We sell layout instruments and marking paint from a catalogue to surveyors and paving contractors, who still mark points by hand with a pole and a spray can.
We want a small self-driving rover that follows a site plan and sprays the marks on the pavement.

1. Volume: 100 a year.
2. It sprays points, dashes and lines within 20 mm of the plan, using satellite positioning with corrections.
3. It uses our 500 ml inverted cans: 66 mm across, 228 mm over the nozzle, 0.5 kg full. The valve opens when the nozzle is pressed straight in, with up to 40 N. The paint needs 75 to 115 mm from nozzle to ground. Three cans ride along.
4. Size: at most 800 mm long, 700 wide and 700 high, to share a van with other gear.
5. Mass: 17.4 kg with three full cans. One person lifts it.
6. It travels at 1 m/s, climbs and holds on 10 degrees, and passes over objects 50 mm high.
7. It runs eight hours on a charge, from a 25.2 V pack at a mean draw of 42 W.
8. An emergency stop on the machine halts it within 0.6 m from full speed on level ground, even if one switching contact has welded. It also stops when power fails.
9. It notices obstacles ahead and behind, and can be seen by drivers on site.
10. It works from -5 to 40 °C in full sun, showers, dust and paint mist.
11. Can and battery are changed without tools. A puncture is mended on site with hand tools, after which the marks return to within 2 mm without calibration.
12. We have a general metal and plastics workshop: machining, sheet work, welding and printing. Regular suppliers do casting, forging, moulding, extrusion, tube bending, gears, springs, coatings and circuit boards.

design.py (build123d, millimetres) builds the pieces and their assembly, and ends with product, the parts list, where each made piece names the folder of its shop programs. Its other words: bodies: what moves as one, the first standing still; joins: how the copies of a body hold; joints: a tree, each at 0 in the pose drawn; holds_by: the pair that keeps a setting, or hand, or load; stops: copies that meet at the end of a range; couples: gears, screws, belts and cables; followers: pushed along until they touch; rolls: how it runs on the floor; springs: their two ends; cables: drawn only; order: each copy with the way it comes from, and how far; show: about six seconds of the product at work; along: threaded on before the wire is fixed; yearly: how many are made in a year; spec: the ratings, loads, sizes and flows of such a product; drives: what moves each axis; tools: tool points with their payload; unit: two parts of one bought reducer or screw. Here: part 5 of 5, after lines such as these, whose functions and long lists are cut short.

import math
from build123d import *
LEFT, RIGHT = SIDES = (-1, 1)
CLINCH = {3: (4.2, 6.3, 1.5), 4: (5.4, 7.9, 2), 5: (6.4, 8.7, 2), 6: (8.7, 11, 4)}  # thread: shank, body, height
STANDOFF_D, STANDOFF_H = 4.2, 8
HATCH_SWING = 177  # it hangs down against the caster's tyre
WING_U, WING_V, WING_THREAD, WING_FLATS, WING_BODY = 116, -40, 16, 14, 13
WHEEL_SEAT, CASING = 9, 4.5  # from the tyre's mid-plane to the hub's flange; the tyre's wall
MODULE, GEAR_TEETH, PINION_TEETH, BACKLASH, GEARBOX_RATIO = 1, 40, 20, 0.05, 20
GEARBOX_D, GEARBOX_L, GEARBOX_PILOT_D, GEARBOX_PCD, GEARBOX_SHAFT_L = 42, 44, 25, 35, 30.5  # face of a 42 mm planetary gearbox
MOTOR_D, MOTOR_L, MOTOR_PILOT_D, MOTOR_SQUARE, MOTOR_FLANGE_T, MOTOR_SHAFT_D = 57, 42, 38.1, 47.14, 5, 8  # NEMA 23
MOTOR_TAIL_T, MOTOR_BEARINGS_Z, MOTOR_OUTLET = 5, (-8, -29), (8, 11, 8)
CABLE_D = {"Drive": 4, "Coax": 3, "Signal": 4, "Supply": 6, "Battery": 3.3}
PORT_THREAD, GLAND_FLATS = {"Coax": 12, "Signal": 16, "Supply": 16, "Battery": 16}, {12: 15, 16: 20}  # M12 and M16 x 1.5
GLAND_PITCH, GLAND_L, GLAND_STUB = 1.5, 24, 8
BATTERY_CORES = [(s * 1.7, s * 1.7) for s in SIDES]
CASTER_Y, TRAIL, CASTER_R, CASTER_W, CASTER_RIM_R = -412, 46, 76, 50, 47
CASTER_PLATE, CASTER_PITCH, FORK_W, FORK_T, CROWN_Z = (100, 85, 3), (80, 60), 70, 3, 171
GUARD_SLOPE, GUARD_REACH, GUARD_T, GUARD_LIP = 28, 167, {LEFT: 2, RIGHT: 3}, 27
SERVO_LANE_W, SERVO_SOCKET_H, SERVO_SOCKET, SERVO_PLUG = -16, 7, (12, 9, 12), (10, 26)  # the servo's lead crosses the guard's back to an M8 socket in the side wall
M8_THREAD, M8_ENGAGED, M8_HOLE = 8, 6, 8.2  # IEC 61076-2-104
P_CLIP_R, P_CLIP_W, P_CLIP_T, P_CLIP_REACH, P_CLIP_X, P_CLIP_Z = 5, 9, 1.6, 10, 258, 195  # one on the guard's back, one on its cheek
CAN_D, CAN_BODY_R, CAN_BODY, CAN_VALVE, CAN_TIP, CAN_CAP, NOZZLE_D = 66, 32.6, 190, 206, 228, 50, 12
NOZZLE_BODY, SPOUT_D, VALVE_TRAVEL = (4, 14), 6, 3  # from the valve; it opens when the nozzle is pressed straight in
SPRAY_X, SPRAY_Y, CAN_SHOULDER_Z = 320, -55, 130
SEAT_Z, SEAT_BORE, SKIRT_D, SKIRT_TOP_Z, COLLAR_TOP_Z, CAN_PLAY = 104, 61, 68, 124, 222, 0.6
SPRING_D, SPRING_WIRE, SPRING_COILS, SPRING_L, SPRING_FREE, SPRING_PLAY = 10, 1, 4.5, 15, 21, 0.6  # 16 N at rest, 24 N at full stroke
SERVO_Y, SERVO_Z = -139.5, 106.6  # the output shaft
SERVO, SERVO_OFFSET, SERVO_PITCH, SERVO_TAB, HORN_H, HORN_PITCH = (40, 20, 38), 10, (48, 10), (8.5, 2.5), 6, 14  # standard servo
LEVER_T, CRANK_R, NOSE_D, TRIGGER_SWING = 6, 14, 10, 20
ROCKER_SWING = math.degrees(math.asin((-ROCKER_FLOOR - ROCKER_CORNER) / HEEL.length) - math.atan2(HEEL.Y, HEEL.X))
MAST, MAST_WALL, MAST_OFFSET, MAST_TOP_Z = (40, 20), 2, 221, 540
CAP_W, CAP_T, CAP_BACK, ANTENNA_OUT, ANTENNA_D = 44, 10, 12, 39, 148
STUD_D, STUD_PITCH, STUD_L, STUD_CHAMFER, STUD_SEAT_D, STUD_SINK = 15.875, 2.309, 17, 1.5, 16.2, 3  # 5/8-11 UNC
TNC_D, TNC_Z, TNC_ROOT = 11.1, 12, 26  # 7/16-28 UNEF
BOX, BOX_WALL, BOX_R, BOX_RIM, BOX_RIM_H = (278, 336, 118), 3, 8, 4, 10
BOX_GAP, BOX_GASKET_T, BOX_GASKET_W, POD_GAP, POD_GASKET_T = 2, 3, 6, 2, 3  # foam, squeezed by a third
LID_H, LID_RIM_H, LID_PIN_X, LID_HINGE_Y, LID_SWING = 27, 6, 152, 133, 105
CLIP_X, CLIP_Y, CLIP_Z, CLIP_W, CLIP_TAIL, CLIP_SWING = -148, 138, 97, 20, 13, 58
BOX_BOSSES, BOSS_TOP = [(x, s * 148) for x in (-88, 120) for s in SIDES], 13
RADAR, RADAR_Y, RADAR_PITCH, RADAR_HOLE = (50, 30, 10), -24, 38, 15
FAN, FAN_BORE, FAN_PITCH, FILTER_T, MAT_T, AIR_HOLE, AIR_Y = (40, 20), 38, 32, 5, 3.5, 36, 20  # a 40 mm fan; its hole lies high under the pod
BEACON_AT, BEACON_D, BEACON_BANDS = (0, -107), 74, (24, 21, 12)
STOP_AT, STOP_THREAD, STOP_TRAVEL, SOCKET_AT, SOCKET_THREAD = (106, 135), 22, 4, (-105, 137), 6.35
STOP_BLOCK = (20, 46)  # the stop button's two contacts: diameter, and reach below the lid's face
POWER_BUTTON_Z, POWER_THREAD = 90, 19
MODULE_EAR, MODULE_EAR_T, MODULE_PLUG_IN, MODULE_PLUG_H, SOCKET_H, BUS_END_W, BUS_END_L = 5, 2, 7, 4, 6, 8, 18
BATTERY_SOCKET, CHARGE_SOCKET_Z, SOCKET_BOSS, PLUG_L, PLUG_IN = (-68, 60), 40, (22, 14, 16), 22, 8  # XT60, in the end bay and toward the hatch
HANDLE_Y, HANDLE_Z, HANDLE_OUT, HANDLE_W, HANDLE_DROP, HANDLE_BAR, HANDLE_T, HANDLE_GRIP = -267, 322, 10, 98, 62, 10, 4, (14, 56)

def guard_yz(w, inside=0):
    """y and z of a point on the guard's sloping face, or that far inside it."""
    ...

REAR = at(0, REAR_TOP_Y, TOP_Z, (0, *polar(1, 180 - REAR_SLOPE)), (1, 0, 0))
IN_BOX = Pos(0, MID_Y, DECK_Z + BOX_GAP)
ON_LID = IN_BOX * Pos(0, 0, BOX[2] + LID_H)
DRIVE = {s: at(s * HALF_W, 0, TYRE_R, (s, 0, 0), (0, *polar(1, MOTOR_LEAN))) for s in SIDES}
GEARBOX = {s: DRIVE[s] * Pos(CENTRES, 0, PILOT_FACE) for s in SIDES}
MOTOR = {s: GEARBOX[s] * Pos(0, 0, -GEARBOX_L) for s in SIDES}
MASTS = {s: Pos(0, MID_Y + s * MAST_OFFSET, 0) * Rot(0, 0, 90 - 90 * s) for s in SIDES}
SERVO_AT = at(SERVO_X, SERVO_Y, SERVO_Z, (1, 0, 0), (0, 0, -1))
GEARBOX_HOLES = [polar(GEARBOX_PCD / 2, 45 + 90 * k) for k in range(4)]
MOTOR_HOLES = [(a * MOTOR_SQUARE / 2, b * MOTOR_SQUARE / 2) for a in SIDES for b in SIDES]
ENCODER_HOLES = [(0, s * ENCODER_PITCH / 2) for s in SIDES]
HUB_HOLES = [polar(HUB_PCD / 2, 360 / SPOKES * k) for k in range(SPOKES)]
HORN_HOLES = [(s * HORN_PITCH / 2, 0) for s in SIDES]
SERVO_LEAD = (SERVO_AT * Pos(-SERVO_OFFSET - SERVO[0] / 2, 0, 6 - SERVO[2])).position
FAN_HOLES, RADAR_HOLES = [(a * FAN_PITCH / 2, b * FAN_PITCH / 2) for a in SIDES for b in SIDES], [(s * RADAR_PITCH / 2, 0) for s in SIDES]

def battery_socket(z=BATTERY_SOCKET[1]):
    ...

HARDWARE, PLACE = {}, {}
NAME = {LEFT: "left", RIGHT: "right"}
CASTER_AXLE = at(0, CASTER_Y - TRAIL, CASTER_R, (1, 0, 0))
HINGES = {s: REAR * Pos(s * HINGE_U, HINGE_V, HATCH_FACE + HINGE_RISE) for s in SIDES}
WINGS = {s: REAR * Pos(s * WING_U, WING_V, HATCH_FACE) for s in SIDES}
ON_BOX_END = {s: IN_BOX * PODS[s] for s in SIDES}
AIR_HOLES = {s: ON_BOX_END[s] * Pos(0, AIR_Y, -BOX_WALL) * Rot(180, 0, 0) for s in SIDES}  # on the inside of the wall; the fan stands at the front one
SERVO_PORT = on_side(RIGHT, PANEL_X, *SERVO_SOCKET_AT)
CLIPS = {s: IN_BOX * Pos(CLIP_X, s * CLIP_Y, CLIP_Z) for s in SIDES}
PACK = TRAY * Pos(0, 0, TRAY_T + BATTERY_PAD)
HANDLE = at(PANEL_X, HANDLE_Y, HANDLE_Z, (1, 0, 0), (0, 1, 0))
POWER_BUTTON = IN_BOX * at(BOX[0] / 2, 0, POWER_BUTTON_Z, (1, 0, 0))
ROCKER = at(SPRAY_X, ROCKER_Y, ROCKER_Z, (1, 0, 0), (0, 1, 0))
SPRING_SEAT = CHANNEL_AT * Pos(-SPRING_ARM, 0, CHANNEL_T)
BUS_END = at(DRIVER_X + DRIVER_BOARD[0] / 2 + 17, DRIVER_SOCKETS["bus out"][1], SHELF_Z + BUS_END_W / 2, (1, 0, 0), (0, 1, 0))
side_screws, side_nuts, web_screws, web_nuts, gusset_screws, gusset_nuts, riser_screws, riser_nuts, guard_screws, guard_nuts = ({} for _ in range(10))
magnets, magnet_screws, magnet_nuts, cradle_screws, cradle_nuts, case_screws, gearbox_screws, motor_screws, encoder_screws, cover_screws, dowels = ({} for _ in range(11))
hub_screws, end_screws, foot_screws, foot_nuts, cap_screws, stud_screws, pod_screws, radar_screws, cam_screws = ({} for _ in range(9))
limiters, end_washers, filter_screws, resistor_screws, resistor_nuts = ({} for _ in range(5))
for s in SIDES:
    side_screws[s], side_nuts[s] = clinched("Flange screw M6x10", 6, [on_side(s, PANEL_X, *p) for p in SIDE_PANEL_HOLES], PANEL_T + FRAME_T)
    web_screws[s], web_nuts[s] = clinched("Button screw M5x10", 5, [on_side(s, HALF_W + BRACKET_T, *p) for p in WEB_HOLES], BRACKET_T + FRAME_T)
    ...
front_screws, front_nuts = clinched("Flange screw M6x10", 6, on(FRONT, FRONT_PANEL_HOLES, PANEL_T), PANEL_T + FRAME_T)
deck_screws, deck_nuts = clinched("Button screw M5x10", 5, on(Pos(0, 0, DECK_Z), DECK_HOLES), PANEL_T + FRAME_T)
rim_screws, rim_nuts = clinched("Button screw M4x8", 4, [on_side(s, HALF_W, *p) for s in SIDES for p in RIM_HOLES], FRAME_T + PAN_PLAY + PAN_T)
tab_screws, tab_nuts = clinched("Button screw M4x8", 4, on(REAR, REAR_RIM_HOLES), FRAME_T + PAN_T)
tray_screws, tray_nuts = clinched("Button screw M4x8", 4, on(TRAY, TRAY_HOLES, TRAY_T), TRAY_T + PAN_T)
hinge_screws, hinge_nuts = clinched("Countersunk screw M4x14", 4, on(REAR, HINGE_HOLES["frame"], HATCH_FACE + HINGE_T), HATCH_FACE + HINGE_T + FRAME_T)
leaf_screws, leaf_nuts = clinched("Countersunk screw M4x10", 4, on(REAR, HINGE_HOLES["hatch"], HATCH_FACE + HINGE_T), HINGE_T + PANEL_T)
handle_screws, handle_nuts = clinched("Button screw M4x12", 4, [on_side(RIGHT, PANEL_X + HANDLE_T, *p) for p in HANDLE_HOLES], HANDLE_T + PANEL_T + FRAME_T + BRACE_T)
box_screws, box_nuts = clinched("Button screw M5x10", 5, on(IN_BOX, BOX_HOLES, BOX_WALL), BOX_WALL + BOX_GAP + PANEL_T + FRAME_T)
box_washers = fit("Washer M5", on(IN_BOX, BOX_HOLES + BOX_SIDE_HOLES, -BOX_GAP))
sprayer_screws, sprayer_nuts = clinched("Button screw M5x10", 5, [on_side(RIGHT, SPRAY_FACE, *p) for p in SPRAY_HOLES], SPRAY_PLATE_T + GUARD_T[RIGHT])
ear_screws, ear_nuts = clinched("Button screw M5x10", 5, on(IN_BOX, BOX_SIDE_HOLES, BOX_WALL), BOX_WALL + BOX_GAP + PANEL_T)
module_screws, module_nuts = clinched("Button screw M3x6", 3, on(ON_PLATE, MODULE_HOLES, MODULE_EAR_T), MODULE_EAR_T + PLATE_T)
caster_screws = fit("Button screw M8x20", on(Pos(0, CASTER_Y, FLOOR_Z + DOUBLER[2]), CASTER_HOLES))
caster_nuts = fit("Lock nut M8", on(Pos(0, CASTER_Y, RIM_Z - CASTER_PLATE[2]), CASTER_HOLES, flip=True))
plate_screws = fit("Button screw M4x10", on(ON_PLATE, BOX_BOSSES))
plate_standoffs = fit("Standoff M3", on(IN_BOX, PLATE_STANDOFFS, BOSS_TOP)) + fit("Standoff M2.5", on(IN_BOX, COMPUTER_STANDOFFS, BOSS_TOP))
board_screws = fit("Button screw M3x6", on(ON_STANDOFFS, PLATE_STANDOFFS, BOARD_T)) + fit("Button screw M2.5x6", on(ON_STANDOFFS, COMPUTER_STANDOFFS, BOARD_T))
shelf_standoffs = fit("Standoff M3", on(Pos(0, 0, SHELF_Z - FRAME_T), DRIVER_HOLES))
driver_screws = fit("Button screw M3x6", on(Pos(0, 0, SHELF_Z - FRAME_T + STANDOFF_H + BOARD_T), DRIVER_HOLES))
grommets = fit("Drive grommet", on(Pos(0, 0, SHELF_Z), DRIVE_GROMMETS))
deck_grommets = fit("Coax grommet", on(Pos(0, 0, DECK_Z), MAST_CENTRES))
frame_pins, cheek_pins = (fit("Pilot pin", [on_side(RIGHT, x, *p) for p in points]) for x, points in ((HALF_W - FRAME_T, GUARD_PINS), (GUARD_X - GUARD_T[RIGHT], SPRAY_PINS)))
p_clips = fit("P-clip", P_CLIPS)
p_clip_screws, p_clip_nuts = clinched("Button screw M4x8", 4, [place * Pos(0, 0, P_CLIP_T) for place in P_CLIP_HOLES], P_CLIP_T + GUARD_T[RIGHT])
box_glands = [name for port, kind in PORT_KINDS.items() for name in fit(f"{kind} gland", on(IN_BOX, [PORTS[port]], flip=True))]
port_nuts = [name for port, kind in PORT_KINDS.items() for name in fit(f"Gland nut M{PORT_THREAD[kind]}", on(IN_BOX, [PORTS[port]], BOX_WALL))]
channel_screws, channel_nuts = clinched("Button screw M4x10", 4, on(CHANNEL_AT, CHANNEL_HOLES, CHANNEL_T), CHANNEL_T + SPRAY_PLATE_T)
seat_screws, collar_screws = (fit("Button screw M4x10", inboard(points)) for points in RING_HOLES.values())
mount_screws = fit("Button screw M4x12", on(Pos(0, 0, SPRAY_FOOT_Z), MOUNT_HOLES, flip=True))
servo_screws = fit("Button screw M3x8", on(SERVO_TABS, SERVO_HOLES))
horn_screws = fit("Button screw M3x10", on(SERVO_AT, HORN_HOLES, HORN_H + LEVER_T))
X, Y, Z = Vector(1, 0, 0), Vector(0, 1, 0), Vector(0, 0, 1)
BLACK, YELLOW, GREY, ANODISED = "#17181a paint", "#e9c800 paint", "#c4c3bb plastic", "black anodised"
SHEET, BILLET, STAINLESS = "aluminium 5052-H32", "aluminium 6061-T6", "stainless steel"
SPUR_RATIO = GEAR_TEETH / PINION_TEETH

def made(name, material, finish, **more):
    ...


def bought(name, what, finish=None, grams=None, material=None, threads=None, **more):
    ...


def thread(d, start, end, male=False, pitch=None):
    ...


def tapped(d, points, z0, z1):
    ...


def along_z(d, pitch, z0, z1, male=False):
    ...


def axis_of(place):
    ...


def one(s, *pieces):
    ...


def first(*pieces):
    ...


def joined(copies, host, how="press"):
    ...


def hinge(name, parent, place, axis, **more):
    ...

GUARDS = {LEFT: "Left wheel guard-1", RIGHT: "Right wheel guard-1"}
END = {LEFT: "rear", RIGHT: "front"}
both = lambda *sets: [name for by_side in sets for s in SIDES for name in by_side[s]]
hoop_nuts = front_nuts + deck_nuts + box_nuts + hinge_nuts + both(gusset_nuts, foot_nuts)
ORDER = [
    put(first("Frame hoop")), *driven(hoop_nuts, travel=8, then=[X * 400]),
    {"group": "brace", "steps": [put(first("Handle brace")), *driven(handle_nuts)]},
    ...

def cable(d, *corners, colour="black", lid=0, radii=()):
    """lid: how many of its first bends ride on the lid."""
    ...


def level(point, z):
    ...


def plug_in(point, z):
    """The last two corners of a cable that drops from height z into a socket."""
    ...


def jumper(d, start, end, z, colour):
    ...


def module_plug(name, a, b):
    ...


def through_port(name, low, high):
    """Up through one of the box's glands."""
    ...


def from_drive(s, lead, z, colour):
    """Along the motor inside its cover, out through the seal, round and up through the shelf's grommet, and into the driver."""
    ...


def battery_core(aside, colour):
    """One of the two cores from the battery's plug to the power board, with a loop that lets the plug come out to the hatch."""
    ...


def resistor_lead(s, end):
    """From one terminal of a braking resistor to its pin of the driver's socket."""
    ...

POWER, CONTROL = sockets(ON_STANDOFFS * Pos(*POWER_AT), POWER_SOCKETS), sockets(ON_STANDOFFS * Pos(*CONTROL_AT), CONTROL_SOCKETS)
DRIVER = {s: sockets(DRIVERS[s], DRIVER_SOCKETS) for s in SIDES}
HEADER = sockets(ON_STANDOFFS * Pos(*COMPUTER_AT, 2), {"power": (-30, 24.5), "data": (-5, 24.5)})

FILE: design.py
BATTERY_LEAD, FAN_LEAD = (PACK * battery_socket() * Pos(0, 0, PLUG_L - PLUG_IN)).position, (AIR_HOLES[RIGHT] * Pos(FAN[0] / 2, 0, FAN[1] / 2)).position
PLUG_LEAD, SOCKET_LEAD = ((SERVO_PORT * Pos(0, 0, z)).position for z in (SERVO_SOCKET[1] + SERVO_PLUG[1], -SERVO_SOCKET[2]))
SERVO_LANE = Vector(SERVO_LEAD.X, *guard_yz(SERVO_LANE_W, -P_CLIP_R))  # where the servo's lead turns from the guard's cheek onto its back
BUTTON_LEAD, RADAR_LEAD = (POWER_BUTTON * Pos(0, 0, -30)).position, {s: (ON_BOX_END[s] * Pos(0, RADAR_Y)).position for s in SIDES}
STOP_LEAD, BEACON_LEAD, RADIO_LEAD = ((ON_LID * Pos(*place, z)).position for place, z in ((STOP_AT, -STOP_BLOCK[1]), (BEACON_AT, -12), (SOCKET_AT, -BOX_WALL - 9)))
COAX_LEAD = {s: (MASTS[s] * Pos(0, 0, MAST_TOP_Z + CAP_T + TNC_Z - 9)).position for s in SIDES}
LID_LOOP_X = BOX[0] / 2 - 18  # the lid's cables cross beside its hinge, along which they twist
CABLES = [
    *map(battery_core, BATTERY_CORES, ("black", "red")),
    *[cable(CABLE_D["Supply"], *plug_in(DRIVER[s]["supply"], 300)[::-1], *through_port(f"{NAME[s]} drive", 325 + 10 * s, 470), *plug_in(POWER[f"{NAME[s]} drive"], 470), colour="red") for s in SIDES],
    *[from_drive(s, *lead) for s in SIDES for lead in (("encoder", 256, "grey"), ("motor", 264, "black"), ("Hall sensors", 272, "blue"), ("brake", 280, "white"))],
    cable(CABLE_D["Signal"], *plug_in(DRIVER[LEFT]["bus in"], 290)[::-1], (-85, -150, 310), *through_port("bus", 325, 460), *plug_in(CONTROL["bus"], 460), colour="violet"),
    jumper(4, DRIVER[LEFT]["bus out"], DRIVER[RIGHT]["bus in"], 288, "violet"),
    cable(3, BUS_END.position + X * BUS_END_L, BUS_END.position - X * 11, level(BUS_END.position - X * 11, 255), *plug_in(DRIVER[RIGHT]["bus out"], 255), colour="violet"),
    *[resistor_lead(s, end) for s in SIDES for end in SIDES],
    cable(CABLE_D["Signal"], SERVO_LEAD, level(SERVO_LEAD, SERVO_LANE.Z - (SERVO_Y - SERVO_LANE.Y) * math.tan(math.radians(GUARD_SLOPE))), SERVO_LANE, SERVO_LANE - X * 40, PLUG_LEAD + X * 8, PLUG_LEAD),
    cable(CABLE_D["Signal"], SOCKET_LEAD, SOCKET_LEAD - X * 30, *through_port("servo", 345, 460), *plug_in(CONTROL["servo"], 460)),
    *[cable(CABLE_D["Coax"], COAX_LEAD[s], level(COAX_LEAD[s], 355), *through_port(f"{END[s]} coax", 355, 484), *plug_in(module_plug("Receiver", -1, s), 484), colour="brown") for s in SIDES],
    jumper(4, POWER["control"], CONTROL["power"], 458, "red"), jumper(3.5, POWER["computer"], HEADER["power"], 476, "red"), jumper(3, CONTROL["computer"], HEADER["data"], 458, "grey"),
    jumper(3, CONTROL["receiver"], module_plug("Receiver", 1, -1), 468, "grey"), jumper(3, CONTROL["inertial"], module_plug("Inertial unit", -1, -1), 461, "grey"),
    jumper(3, module_plug("Receiver", 1, 1), module_plug("Radio", 1, -1), 461, "grey"),
    cable(3, RADAR_LEAD[LEFT], RADAR_LEAD[LEFT] + Y * 28, level(RADAR_LEAD[LEFT] + Y * 28, 465), *plug_in(CONTROL["rear radar"], 465), colour="grey"),
    cable(3, RADAR_LEAD[RIGHT], RADAR_LEAD[RIGHT] - Y * 18, RADAR_LEAD[RIGHT] - Y * 18 - X * 60, (0, -60, 492), *plug_in(CONTROL["front radar"], 492), colour="grey"),
    cable(2.5, FAN_LEAD, FAN_LEAD - X * 30, *plug_in(POWER["fan"], FAN_LEAD.Z), colour="red"),
    cable(4, BUTTON_LEAD, BUTTON_LEAD - X * 40, *plug_in(POWER["button"], BUTTON_LEAD.Z + 3), colour="red"),
    cable(3.5, STOP_LEAD, level(STOP_LEAD, 490), (LID_LOOP_X, -70, 470), (LID_LOOP_X, -120, 470), (60, -140, 508), *plug_in(POWER["stop"], 508), colour="yellow", lid=1),
    cable(3, BEACON_LEAD, level(BEACON_LEAD, 524), (LID_LOOP_X, BEACON_LEAD.Y, 535), (LID_LOOP_X, -205, 495), (LID_LOOP_X, -255, 470), *plug_in(CONTROL["beacon"], 470), lid=2),
    cable(2, RADIO_LEAD, level(RADIO_LEAD, 530), (LID_LOOP_X, -70, 538), (LID_LOOP_X, -125, 505), (LID_LOOP_X, -60, 485), *plug_in(module_plug("Radio", 1, 1), 480), colour="brown", lid=2),
]
product = {
    "name": "Pavement layout rover",
    "yearly": 100,
    "pieces": {
        **made("Frame hoop", SHEET, BLACK), **made("Side frame", SHEET, BLACK), **made("Handle brace", SHEET, BLACK), **made("Drive shelf", SHEET, BLACK), **made("Floor pan", SHEET, BLACK), **made("Caster doubler", SHEET, "aluminium"),
        **made("Left panel", SHEET, YELLOW), **made("Right panel", SHEET, YELLOW), **made("Front panel", SHEET, YELLOW), **made("Deck", SHEET, YELLOW), **made("Hatch", SHEET, YELLOW),
        **made("Latch channel", SHEET, YELLOW), **made("Hatch stiffener", SHEET, YELLOW), **made("Hatch gasket", "foam", "black rubber"), **made("Hinge shim", SHEET, BLACK),
        **made("Left drive bracket", SHEET, BLACK), **made("Right drive bracket", SHEET, BLACK), **made("Left wheel guard", SHEET, BLACK), **made("Right wheel guard", SHEET, BLACK),
        **made("Can cradle", SHEET, BLACK), **made("Battery tray", SHEET, "aluminium"), **made("Battery pad", "foam", "black rubber"),
        **made("Gear case", BILLET, ANODISED), **made("Gear cover", BILLET, ANODISED), **made("Axle", "stainless steel 303", STAINLESS), **made("Seal sleeve", "stainless steel 420", STAINLESS),
        **made("Gear", "case-hardening steel 16MnCr5", "steel"), **made("Pinion", "case-hardening steel 16MnCr5", "steel"),
        **made("Wheel hub", BILLET, "aluminium"), **made("Hub washer", "stainless steel 304", STAINLESS), **made("Motor cover", "ASA", "#1b1c1e plastic"),
        **made("Sprayer plate", SHEET, BLACK), **made("Can seat", BILLET, "aluminium"), **made("Can tube", BILLET, "aluminium"), **made("Can collar", BILLET, "aluminium"),
        **made("Servo mount", BILLET, ANODISED), **made("Trigger lever", "acetal (POM)", "black plastic"), **made("Return spring", "stainless steel 304", STAINLESS),
        **made("Rocker", "acetal (POM)", "black plastic"), **made("Rocker channel", "aluminium 6063-T6", ANODISED), **made("Box gasket", "foam", "black rubber"), **made("Radome gasket", "foam", "black rubber"),
        **made("Mast", "aluminium 6063-T6", BLACK), **made("Mast foot", SHEET, BLACK), **made("Mast cap", BILLET, ANODISED),
        **made("Antenna stud", "stainless steel 303", STAINLESS, threads=along_z(STUD_D, STUD_PITCH, 0, STUD_L, True) + along_z(8, None, 0, STUD_L)),
        **made("Radome", "PA12", "#cfcec8 plastic"), **made("Board plate", SHEET, "aluminium"), **made("Plate rib", SHEET, "aluminium"),
        **made("Power board", "FR4", "green plastic"), **made("Control board", "FR4", "green plastic"), **made("Driver board", "FR4", "green plastic"),

        **bought("Hinge fixed leaf", "hinge", "#2a2c30 plastic", 7, "PA6-GF30"), **bought("Hinge moving leaf", "hinge", "#2a2c30 plastic", 6, "PA6-GF30"),
        **bought("Latch housing", "latch", "black plastic", 6, "PA6-GF30", along_z(WING_THREAD, 1, 0, -WING_BODY, True)), **bought("Latch wing", "latch", "black plastic", 9, "PA6-GF30", tapped(4, [(0, 0)], -WING_BODY - 3, 6 - WING_BODY)),
        **bought("Latch cam", "cam for a quarter-turn latch, 29 mm", "zinc steel", 6, "steel"), **bought("Latch nut", "lock nut M16x1", "zinc steel", 3, "steel", along_z(WING_THREAD, 1, 0, 4)),
        **bought("Handle plate", "handle", BLACK, 62, "aluminium 6061-T6"), **bought("Handle bail", "handle", BLACK, 72, "aluminium 6061-T6"),
        **bought("Gear key", "parallel key DIN 6885 A 5x5x10", "steel", 2, "steel"), **bought("Hub key", "parallel key DIN 6885 A 4x4x25", "steel", 3, "steel"),
        **bought("Case bearing inner ring", "BEARING 6802"), **bought("Case bearing outer ring", "BEARING 6802"), **bought("Wheel bearing inner ring", "BEARING 6002"), **bought("Wheel bearing outer ring", "BEARING 6002"),
        **bought("Pinion bearing inner ring", "BEARING 6800"), **bought("Pinion bearing outer ring", "BEARING 6800"),
        **bought("Lip seal", "radial shaft seal 20x28x5 NBR", "black rubber", 3, "rubber NBR"), **bought("O-ring", "ORING 87x1.5", material="rubber NBR"),
        **bought("Gearbox housing", "gearbox", "steel", 170, "steel", tapped(4, GEARBOX_HOLES, 0, -9) + tapped(4, MOTOR_HOLES, -GEARBOX_L, 8 - GEARBOX_L)),
        **bought("Gearbox output", "gearbox", "steel", 100, "steel"), **bought("Gearbox sun", "gearbox", "steel", 8, "steel"),
        **bought("Motor housing", "motor", "aluminium", 110, "aluminium", tapped(3, ENCODER_HOLES, -MOTOR_L, MOTOR_TAIL_T - MOTOR_L)), **bought("Motor stator", "motor", "copper", 130, "copper"),
        **bought("Motor rotor", "motor", "steel", 125, "steel"), **bought("Motor bearing", "motor", "steel", 12, "steel"),
        **bought("Brake", "brake", "zinc steel", 80, "steel"), **bought("Brake disc", "brake", "#5b5148 plastic", 6, "phenolic laminate"),
        **bought("Encoder", "encoder", "black plastic", 12, "PC"), **bought("Encoder disc", "encoder", "aluminium", 3, "aluminium"),
        **bought("Rim", "wheel", "#55575b paint", 420, "aluminium", tapped(5, HUB_HOLES, -WHEEL_SEAT, 14 - WHEEL_SEAT)), **bought("Inner tube", "wheel", "black rubber", 90, "rubber"),
        **bought("Tyre", "wheel", "black rubber", 380, "rubber NR"), **bought("Hub cap", "blanking plug 32 mm", "black plastic", 3, "LDPE"),
        **bought("Caster plate", "caster", "zinc steel", 230, "steel"), **bought("Upper ball race", "caster", "steel", 15, "steel"), **bought("Lower ball race", "caster", "steel", 5, "steel"), **bought("Caster fork", "caster", "zinc steel", 270, "steel"),
        **bought("Caster hub", "castor wheel 150 x 50 mm, block tread", "aluminium", 110, "aluminium"), **bought("Caster tyre", "castor wheel 150 x 50 mm, block tread", "black rubber", 170, "rubber NR"),
        **bought("Caster bearing inner ring", "BEARING 6000"), **bought("Caster bearing outer ring", "BEARING 6000"),
        **bought("Caster spacer tube", "spacer 14 x 10.2 x 32", "zinc steel", 18, "steel"), **bought("Caster spacer", "spacer 14 x 10.2 x 8", "zinc steel", 4, "steel"),
        **bought("Caster bolt", "ISO4017 M10x90"), **bought("Caster nut", "ISO7040 M10"),
        **bought("Can", "can", "#e8e6e0 paint", 490, "steel"), **bought("Nozzle", "can", "white plastic", 2, "PP"), **bought("Can cap", "can", "white plastic", 8, "PP"),
        **bought("Can cord", "shock cord 5 mm, 170 long between its knots when slack", "#b9b9b4 fabric", 5, "rubber NR"), **bought("Rocker pin", "clevis pin 4 x 27 with head and groove", STAINLESS, 3, STAINLESS), **bought("E-clip", "DIN6799 3.2", STAINLESS),
        **bought("Servo socket", "M8 panel socket, 3 poles, 4 A, IP67, with panel seal and lead", "nickel", 8, "brass", along_z(M8_THREAD, 0.5, 0, -SERVO_SOCKET[2], True) + along_z(M8_THREAD, 1, SERVO_SOCKET[1], SERVO_SOCKET[1] - M8_ENGAGED - 1)),
        **bought("Servo socket nut", "lock nut M8x0.5", "nickel", 1, "brass", along_z(M8_THREAD, 0.5, 0, 3)),
        **bought("Servo plug", "M8 cable plug, 3 poles, 4 A, IP67", "black plastic", 6, "PA6", along_z(M8_THREAD, 1, 0, -M8_ENGAGED, True)), **bought("P-clip", "cushioned P-clip for a 4 mm cable, 9 wide", STAINLESS, 2, STAINLESS),
        **bought("Pilot pin", "self-clinching pilot pin 5 x 10, with knurled head and undercut", STAINLESS, 1.6, STAINLESS), **bought("Compression limiter", "headed, knurled compression limiter for M4, 6.5 x 4", "brass", 1.2, "brass"),
        **bought("Spring washer M5", "conical spring washer DIN 6796 M5", STAINLESS, 0.7, STAINLESS), **bought("Braking resistor", "aluminium-clad wirewound resistor 15 ohm, 25 W on a chassis", "#c9a23a paint", 14, "aluminium"),
        **bought("Pot magnet", "countersunk neodymium pot magnet 25 x 8, 180 N", "nickel", 24, "steel"),
        **bought("Servo", "servo", "#1d1d1f paint", 68, "aluminium"), **bought("Servo horn", "servo", "aluminium", 6, "aluminium", tapped(3, HORN_HOLES, HORN_H, HORN_H - 3.5)),
        **bought("Antenna base", "antenna", "#a79c88 paint", 180, "aluminium", along_z(STUD_D, STUD_PITCH, 0, STUD_L + 2) + [thread(TNC_D, (0, -TNC_ROOT, TNC_Z), (0, -TNC_ROOT - 8, TNC_Z), True, 0.907)]),
        **bought("Antenna element", "antenna", "green plastic", 110, "FR4"), **bought("Antenna band", "antenna", "black rubber", 10, "rubber EPDM"), **bought("Antenna dome", "antenna", "white plastic", 42, "ASA"),
        **bought("Coax plug", "TNC plug, right angle, for RG-316D", "nickel", 12, "brass", along_z(TNC_D, 0.907, 0, 8)),
        **bought("Box", "box", GREY, 880, "PC", tapped(4, BOX_BOSSES, BOSS_TOP, BOX_WALL)), **bought("Lid gasket", "box", "black rubber", 5, "foam"),
        **bought("Lid", "lid of the hinged enclosure 344 x 286, holes cut to order", GREY, 460, "PC"), **bought("Lid clip", "toggle latch of the enclosure, 20 mm", STAINLESS, 14, STAINLESS),
        **bought("Lid pin", "knurled hinge pin of the enclosure, 4 x 50", STAINLESS, 5, STAINLESS), **bought("Clip pin", "knurled latch pin of the enclosure, 3 x 26", STAINLESS, 1.5, STAINLESS),

        **bought("Radar", "potted 60 GHz obstacle radar module with base seal, IP67, 5 V 1.5 W, CAN", "black plastic", 25, "PC", tapped(3, RADAR_HOLES, 0, 7)),
        **bought("Fan", "axial fan 40 x 40 x 20, 5 V 1 W, 15 m3/h, IP55", "black plastic", 26, "PBT-GF30"),
        **bought("Air filter", "filter", "black plastic", 3, "PA6"), **bought("Filter mat", "filter", "black fabric", 0.2, "foam"),
        **bought("Power button", "latching push button 19 mm with panel seal, 36 V 5 A", "black paint", 22, "aluminium", along_z(POWER_THREAD, 1, 0, -20, True)), **bought("Power button nut", "lock nut M19x1", "nickel", 3, "brass", along_z(POWER_THREAD, 1, 0, 3)),
        **bought("Beacon base", "beacon", "black plastic", 50, "PC", along_z(16, 1.5, 0, -14, True)), **bought("Beacon lamp", "beacon", "#e0b060 plastic", 20, "PC"),
        **bought("Beacon lens", "beacon", "clear", 11, "PC"), **bought("Beacon cap", "beacon", "black plastic", 25, "PC"), **bought("Beacon nut", "ISO4035 M16x1.5", STAINLESS),
        **bought("Stop collar", "legend ring 54 mm for a stop button", "yellow plastic", 3, "ABS"), **bought("Stop switch", "stop", "black plastic", 30, "PA6", along_z(STOP_THREAD, 1, 0, -16, True)),
        **bought("Stop mushroom", "stop", "#b5371c plastic", 8, "PA6"), **bought("Stop switch nut", "lock nut M22x1", "black plastic", 2, "PA6", along_z(STOP_THREAD, 1, 0, 5)),
        **bought("Radio socket", "SMA bulkhead socket with O-ring", "brass", 4, "brass", along_z(SOCKET_THREAD, 0.706, -BOX_WALL, 9, True)), **bought("Radio socket nut", "nut 1/4-36 for an SMA socket", "brass", 0.4, "brass", along_z(SOCKET_THREAD, 0.706, 0, 2)),
        **bought("Computer", "single-board computer with Wi-Fi and fan-cooled heat sink, 5 V 6 W", "green plastic", 75, "FR4"), **bought("Receiver", "dual-antenna RTK GNSS receiver, 5 V 1.5 W", "aluminium", 75, "aluminium"),
        **bought("Inertial unit", "inertial measurement unit, 5 V 0.3 W", "#c96a1e paint", 22, "aluminium"), **bought("Radio", "900 MHz correction radio, 5 V 1 W", "aluminium", 40, "aluminium"),
        **bought("Thermal pad", "thermal gap pad 56 x 14 x 8, very soft", "#7fa3c8 plastic", 14, "silicone"), **bought("Bus terminator", "CAN terminator 120 ohm on a lead", "black plastic", 1, "PVC"),
        **bought("Battery", "battery", "#27467a plastic", 220, "ABS"), **bought("Battery cells", "battery", "#3f9a6a plastic", 1400, "steel"), **bought("Battery plug", "XT60 plug, 30 A", "yellow plastic", 7, "PA6"),
        **bought("Corner sealant", "neutral-cure silicone sealant, from a cartridge", "black rubber", 0.3, "silicone"),
        **bought("Battery strap", "hook-and-loop strap 25 mm with a sewn eye", "black fabric", 14, "fabric"),
        **{f"{cable} gland": {"bought": f"{kind} M{PORT_THREAD[cable]}x1.5, IP66, slit insert {holes} x {CABLE_D[cable]} mm", "finish": "black plastic", "grams": grams, "material": "PA6",
                              "threads": along_z(PORT_THREAD[cable], GLAND_PITCH, 0, -GLAND_STUB, True)}
           for cable, kind, holes, grams in (("Coax", "cable gland", 1, 4), ("Signal", "split cable gland", 1, 8), ("Supply", "split cable gland", 1, 8), ("Battery", "split cable gland", len(BATTERY_CORES), 8))},
        **{f"Gland nut M{d}": {"bought": f"gland lock nut M{d}x1.5", "finish": "black plastic", "grams": 1.5, "material": "PA6", "threads": along_z(d, GLAND_PITCH, 0, 4)} for d in GLAND_FLATS},
        **bought("Drive grommet", "slit rubber grommet for a 28 mm hole and four 4 mm cables", "black rubber", 3, "rubber EPDM"),
        **bought("Coax grommet", "slit rubber grommet for a 10 mm hole and a 2.5 mm cable", "black rubber", 1, "rubber EPDM"),
        **bought("Coax bung", "slit rubber bung for a 10 mm hole and a 2.5 mm cable", "black rubber", 1, "rubber EPDM"),
        **bought("Lead seal", "slit cable entry grommet 26 x 10 for four 4 mm cables", "black rubber", 4, "rubber EPDM"),
        **{f"Standoff M{d}": {"bought": f"STANDOFF M{d}x{STANDOFF_H}"} for d in (2.5, 3)}, **bought("Dowel 4x12", "ISO2338 4x12"), **bought("Washer M5", f"spacer washer 5.3 x 10 x {BOX_GAP}", "aluminium", 0.3, "aluminium"),
        **{f"Clinch nut M{d}": {"bought": f"CLINCH M{d}"} for d in CLINCH}, **bought("Lock nut M8", "ISO7040 M8", STAINLESS), **bought("Tapping screw", "TAPPING 2.9x9.5", STAINLESS),
        **bought("Filter screw", "TAPPING 2.9x16", STAINLESS), **bought("Fan screw", "TAPPING 2.9x35", STAINLESS),
        **bought("Flange screw M6x10", "flanged button head screw ISO 7380-2 M6x10", STAINLESS, 4, STAINLESS, along_z(6, None, 0, -10, True)),
        **{name: {"bought": f"{standard} {name.split()[-1]}", "finish": STAINLESS} for kind, standard in (("Button", "ISO7380"), ("Cap", "ISO4762"), ("Countersunk", "ISO10642")) for name in HARDWARE if name.startswith(kind)},
    },
    "bodies": {
        "frame": first("Frame hoop"),
        **{f"{NAME[s]} wheel": one(s, "Axle", "Gear", "Gear key", "Hub key", "Case bearing inner ring", "Wheel bearing inner ring", "Seal sleeve", "Wheel hub", "Hub washer", "Rim", "Inner tube", "Tyre", "Hub cap") + hub_screws[s] + end_washers[s] + end_screws[s] for s in SIDES},
        **{f"{NAME[s]} pinion": one(s, "Pinion", "Gearbox output", "Pinion bearing inner ring") for s in SIDES},
        **{f"{NAME[s]} rotor": one(s, "Motor rotor", "Gearbox sun", "Brake disc", "Encoder disc") for s in SIDES},
        "caster swivel": first("Caster fork", "Caster spacer tube", "Caster bolt", "Caster nut") + [name for s in SIDES for name in one(s, "Caster bearing inner ring", "Caster spacer")],
        "caster wheel": first("Caster hub", "Caster tyre") + [name for s in SIDES for name in one(s, "Caster bearing outer ring")],
        "trigger": first("Servo horn", "Trigger lever") + horn_screws,
        "rocker": first("Rocker"),
        "nozzle": ["Nozzle-3"],
        "hatch": first("Hatch", "Latch channel", "Hatch stiffener") + leaf_screws + leaf_nuts + [name for s in SIDES for name in one(s, "Hinge moving leaf", "Latch housing", "Latch nut")],
        **{f"{NAME[s]} latch": one(s, "Latch wing", "Latch cam") + cam_screws[s] for s in SIDES},
        "lid": first("Lid", "Beacon base", "Beacon lamp", "Beacon lens", "Beacon cap", "Beacon nut", "Stop collar", "Stop switch", "Stop switch nut", "Radio socket", "Radio socket nut"),
        "stop button": first("Stop mushroom"),
        **{f"{END[s]} clip": one(s, "Lid clip") for s in SIDES},
        "handle": first("Handle bail"),
    },
    "joins": [
        # TIG stitch welds, before the powder coat; a bead of seam sealer then closes the frame's seams from inside
        *joined(["Side frame-1", "Side frame-2", "Drive shelf-1"], "Frame hoop-1", "weld"), *joined(["Side frame-1", "Side frame-2"], "Drive shelf-1", "weld"), *[[*one(s, "Mast", "Mast foot"), "weld"] for s in SIDES],
        ["Handle brace-1", "Side frame-2", "weld"],
        # spot welds; the hatch is coated after them
        *joined(first("Latch channel", "Hatch stiffener"), "Hatch-1", "weld"), *joined(["Plate rib-1", "Plate rib-2"], "Board plate-1", "weld"),
        # the yellow panels and the deck are bedded on non-setting butyl sealant, laid round every window and screw hole; their screws hold them
        *joined(first("Deck", "Front panel"), "Frame hoop-1", "glue"), *[[f"{NAME[s].title()} panel-1", *one(s, "Side frame"), "glue"] for s in SIDES],
        *joined(hoop_nuts, "Frame hoop-1"), *joined(handle_nuts, "Handle brace-1"), *joined(rim_nuts + tab_nuts + tray_nuts, "Floor pan-1"), *joined(leaf_nuts, "Hatch-1"), *joined(ear_nuts, "Deck-1"),
        *joined(sprayer_nuts + p_clip_nuts + cheek_pins, GUARDS[RIGHT]), *joined(shelf_standoffs + both(riser_nuts, resistor_nuts), "Drive shelf-1"), *joined(plate_standoffs + module_nuts, "Board plate-1"),
        *joined(channel_nuts, "Sprayer plate-1"), *joined(frame_pins, "Side frame-2"), ["E-clip-1", "Rocker pin-1", "snap"],
        *joined(grommets, "Drive shelf-1", "snap"), *joined(deck_grommets, "Deck-1", "snap"),
        *[join for s in SIDES for join in (
            *joined(side_nuts[s] + web_nuts[s] + guard_nuts[s], *one(s, "Side frame")), *joined(magnet_nuts[s] + cradle_nuts[s], GUARDS[s]), *joined(one(s, "Coax bung"), *one(s, "Mast cap")),
            *joined(dowels[s], *one(s, "Gear case")), *joined(one(s, "Lip seal"), *one(s, "Gear cover")), *joined(one(s, "Case bearing inner ring", "Wheel bearing inner ring"), *one(s, "Axle")),
            *joined(limiters[s], *one(s, "Motor cover")),  # their screws go in dry, metal on metal: thread locker would crack the ASA
            # retaining compound on the keyed gears, the sleeve and the pinion's bearing; thread locker on the end screw, as on the other screws of the drives, the caster and the sprayer that touch no plastic
            *joined(one(s, "Gear", "Seal sleeve") + end_screws[s], *one(s, "Axle"), "glue"), *joined(one(s, "Pinion", "Pinion bearing inner ring"), *one(s, "Gearbox output"), "glue"),
            # the gearbox's input hub and the discs of brake and encoder grip the motor's shaft by clamp screws of their own
            *joined(one(s, "Gearbox sun", "Brake disc", "Encoder disc"), *one(s, "Motor rotor"), "glue"),
            *joined(one(s, "Hub cap"), *one(s, "Rim"), "snap"), *joined(one(s, "Caster bearing outer ring"), "Caster hub-1"), *joined(one(s, "Radome gasket"), "Box-1", "glue"),
            *joined(one(s, "Lid pin", "Clip pin"), "Box-1"),  # knurled; drawn smooth
            *joined(magnets[s], *one(s, "Can"), "magnet"))],
        *[[*one(s, "Corner sealant", "Side frame"), "glue"] for s in SIDES], ["Bus terminator-1", "Drive shelf-1", "glue"],
        ["Hatch gasket-1", "Frame hoop-1", "glue"], ["Box gasket-1", "Deck-1", "glue"], ["Battery pad-1", "Battery tray-1", "glue"], ["Can tube-1", "Can seat-1", "glue"],
        *joined(["Thermal pad-1", "Thermal pad-2"], "Drive shelf-1", "glue"),  # they cling by their own tack
        ["Battery cells-1", "Battery-1", "glue"], *joined(first("Battery tray", "Battery"), "Battery strap-1", "tie"),
        ["Battery plug-1", "Battery-1", "press"],  # its sprung contacts hold it, and a hand pulls it out
        ["Can-3", "Can seat-1", "rests"], *joined(["Can collar-1", "Can-3"], "Can cord-1", "tie"),
    ],
    "joints": [
        *[joint for s in SIDES for joint in (hinge(f"{NAME[s]} wheel", "frame", DRIVE[s], -X), hinge(f"{NAME[s]} pinion", "frame", GEARBOX[s], -X), hinge(f"{NAME[s]} rotor", "frame", MOTOR[s], -X))],
        hinge("caster swivel", "frame", Pos(0, CASTER_Y, CROWN_Z), Z), hinge("caster wheel", "caster swivel", CASTER_AXLE, -X),
        hinge("trigger", "frame", SERVO_AT, -X, range=[0, TRIGGER_SWING]), hinge("rocker", "frame", ROCKER, X, range=[0, ROCKER_SWING]),
        {"name": "nozzle", "type": "slide", "on": "frame", "moves": "nozzle", "at": [SPRAY_X, SPRAY_Y, SEAT_Z], "axis": list(Z), "range": [0, VALVE_TRAVEL]},  # the valve's own spring returns it
        hinge("hatch", "frame", HINGES[LEFT], X, range=[0, HATCH_SWING], after={f"{NAME[s]} latch": 90 for s in SIDES}, holds_by="hand"),
        *[hinge(f"{NAME[s]} latch", "hatch", WINGS[s], -axis_of(REAR), range=[0, 90], holds_by=[*one(s, "Latch cam"), "Frame hoop-1"]) for s in SIDES],
        hinge("lid", "frame", IN_BOX * Pos(LID_PIN_X, LID_HINGE_Y, BOX[2]), Y, range=[0, LID_SWING], after={f"{END[s]} clip": CLIP_SWING for s in SIDES}, holds_by="hand"),
        *[hinge(f"{END[s]} clip", "frame", CLIPS[s], -Y, range=[0, CLIP_SWING], holds_by=[*one(s, "Lid clip"), "Lid-1"]) for s in SIDES],
        {"name": "stop button", "type": "slide", "on": "lid", "moves": "stop button", "at": list((ON_LID * Pos(*STOP_AT)).position), "axis": list(-Z), "range": [0, STOP_TRAVEL], "holds_by": first("Stop mushroom", "Stop switch")},
        hinge("handle", "frame", HANDLE * Pos(0, 0, HANDLE_OUT), -Y, range=[0, 90], holds_by="hand"),
    ],
    "stops": [
        *[{"joint": "rocker", "at": angle, "between": first("Rocker", "Rocker channel")} for angle in (0, ROCKER_SWING)],
        *[{"joint": "nozzle", "at": end, "between": ["Nozzle-3", "Can-3"]} for end in (0, VALVE_TRAVEL)],
        {"joint": "hatch", "at": HATCH_SWING, "between": first("Hatch", "Caster tyre")}, {"joint": "lid", "at": LID_SWING, "between": first("Lid", "Box")},
        {"joint": "handle", "at": 90, "between": first("Handle bail", "Handle plate")},
        *[{"joint": f"{NAME[s]} latch", "at": angle, "between": one(s, "Latch cam", "Latch housing")} for s in SIDES for angle in (0, 90)],
    ],
    "couples": [couple for s in SIDES for couple in (
        {"follows": f"{NAME[s]} pinion", "drive": f"{NAME[s]} wheel", "ratio": -SPUR_RATIO, "between": one(s, "Pinion", "Gear")},
        {"follows": f"{NAME[s]} rotor", "drive": f"{NAME[s]} pinion", "ratio": GEARBOX_RATIO, "between": one(s, "Gearbox sun", "Gearbox output"), "unit": True})],
    "followers": [{"joint": "rocker", "between": first("Rocker", "Trigger lever"), "toward": -1}, {"joint": "nozzle", "between": ["Nozzle-3", "Rocker-1"], "toward": -1}],
    "springs": [{"copy": "Return spring-1", "from": ["frame", list(SPRING_SEAT.position)], "to": ["rocker", list(SPRING_SEAT.position + Z * SPRING_L)]}],
    # 0.22 N m at 3.7 A and 0.36 N m at the drivers' limit of 6 A, through 40:1 at 82%; 3000 rpm gives 75 rpm, 1.24 m/s
    "drives": [*[{"joint": f"{NAME[s]} wheel", "by": one(s, "Motor stator", "Motor rotor"), "rated": 7, "peak": 11.5, "speed": 450, "brake": True} for s in SIDES],
               # a stiff valve's 40 N and the spring's 24 N are 41 N at the rocker's tail, and with friction 0.7 N m at the 14 mm crank
               {"joint": "trigger", "by": first("Servo", "Servo horn"), "rated": 1, "peak": 2.5, "speed": 400}],
    "tools": [{"on": "Can seat-1", "at": [SPRAY_X, SPRAY_Y, CAN_SHOULDER_Z + CAN_BODY - CAN_TIP], "payload_kg": 0.5}],
    "rolls": {"along": [0, 1, 0], "wheels": [["left wheel", "Tyre-1"], ["right wheel", "Tyre-2"], ["caster wheel", "Caster tyre-1"]]},
    # Rails
    #   25.2 V, 15 A fuse: battery with a 20 A fuse of its own, XT60 plug, a red and a black core of 2.5 mm2 through a two-hole gland, power board
    #   25.2 V, 3 A fuse: a transistor that the power button turns on slowly, by its gate alone; it feeds both 5 V converters and, through a 1 A fuse, the stop button
    #   25.2 V, 0.4 A, behind the stop button's two contacts in series: the coils of the three relays, and both brakes, by the third core of each driver's cable. Nothing that the motors generate reaches it
    #   25.2 V, 12 A peak: two relays in series; a third, small one charges the drivers from the first through 22 ohm, and opens again once the second has closed; a 3 x 1 mm2 cable to each driver board, 6 A each
    #   7.4 V, 3 A: converter behind the relays and a 2 A fuse; through the control board to the servo
    #   5 V, 3 A, twice: one converter for the computer and the box's fan (1.4 A), one for control board, receiver, radio, inertial unit, radars and beacon (1.7 A)
    #   3.3 V, 0.1 A: a regulator on the control board and on each driver board
    # Loads and inputs
    #   each motor: three half bridges on its driver board; 3 x 0.5 mm2 through the cover's seal and the shelf's grommet, to a JST NV plug, 10 A; the supply's is a JST VH, so the two cannot be swapped
    #   each brake: a low-side switch on its driver board, 0.17 A to lift and half of it to hold; 2-core cable, the same way. It falls in when the stop button opens its feed, and when the bus says stop or is silent for 50 ms; the driver then lets go of its motor, which it never brakes with more than 2 A
    #   each braking resistor: a chopper on its driver board, worked by a comparator, on at 31.5 V and off at 30.9; 15 ohm take 64 W against a motor's 37 W at most, braking with 2 A; two single leads
    #   fan: 2-core cable from the power board. It blows filtered air in under the front pod and out under the rear one; 6 m3/h keep the box within 9 K of the air outside, in full sun
    #   each motor's Hall sensors and each encoder: timer inputs of its driver board; a 5-core and a 4-core cable, the same way
    #   the drivers: CAN from the control board, through the left one to the right one, and a 120 ohm terminator at each end
    #   servo: PWM from the control board, by its only Micro-Fit 3.0 socket; 3-core cable through the box's gland to an M8 socket in the right wall; its own lead is plugged in there, and clipped to the outside of the guard
    #   antennas: RG-316D down each mast, its MCX end first, to the receiver, which feeds their amplifiers; radio: a jumper from the receiver, and a pigtail to the lid's socket
    #   receiver, inertial unit and computer: serial ports of the control board; radars: its CAN; beacon: its low-side switch
    #   stop button: 2-core cable from the lid to the power board; it drops the three relays, and so motors and servo, cuts the brakes' feed, and leaves the box's logic running; the brakes stop the rover in 0.4 m
    #   relays: an output of the control board each. They close again only on the operator's command, after the drives' rail has been measured with each in turn open, which finds a welded contact; with any one welded, the stop still breaks the rail
    "cables": CABLES,
    "order": ORDER,
    "show": [
        {"move": {"roll": 200}, "seconds": 0.8}, {"move": {"trigger": TRIGGER_SWING}, "seconds": 0.2}, {"move": {"roll": 800}, "seconds": 1.4, "steady": True}, {"move": {"trigger": 0}, "seconds": 0.2},
        {"move": {"caster swivel": 40}, "seconds": 0.6}, {"move": {"caster swivel": 0}, "seconds": 0.5},
        {"move": {"left latch": 90, "right latch": 90}, "seconds": 0.4}, {"move": {"hatch": HATCH_SWING}, "seconds": 0.8}, {"move": {"hatch": 0}, "seconds": 0.8}, {"move": {"left latch": 0, "right latch": 0}, "seconds": 0.3},
    ],
    "spec": {"grams": 15900 + 3 * 500, "volts": 25.2, "watts": 42, "run_hours": 8},
}
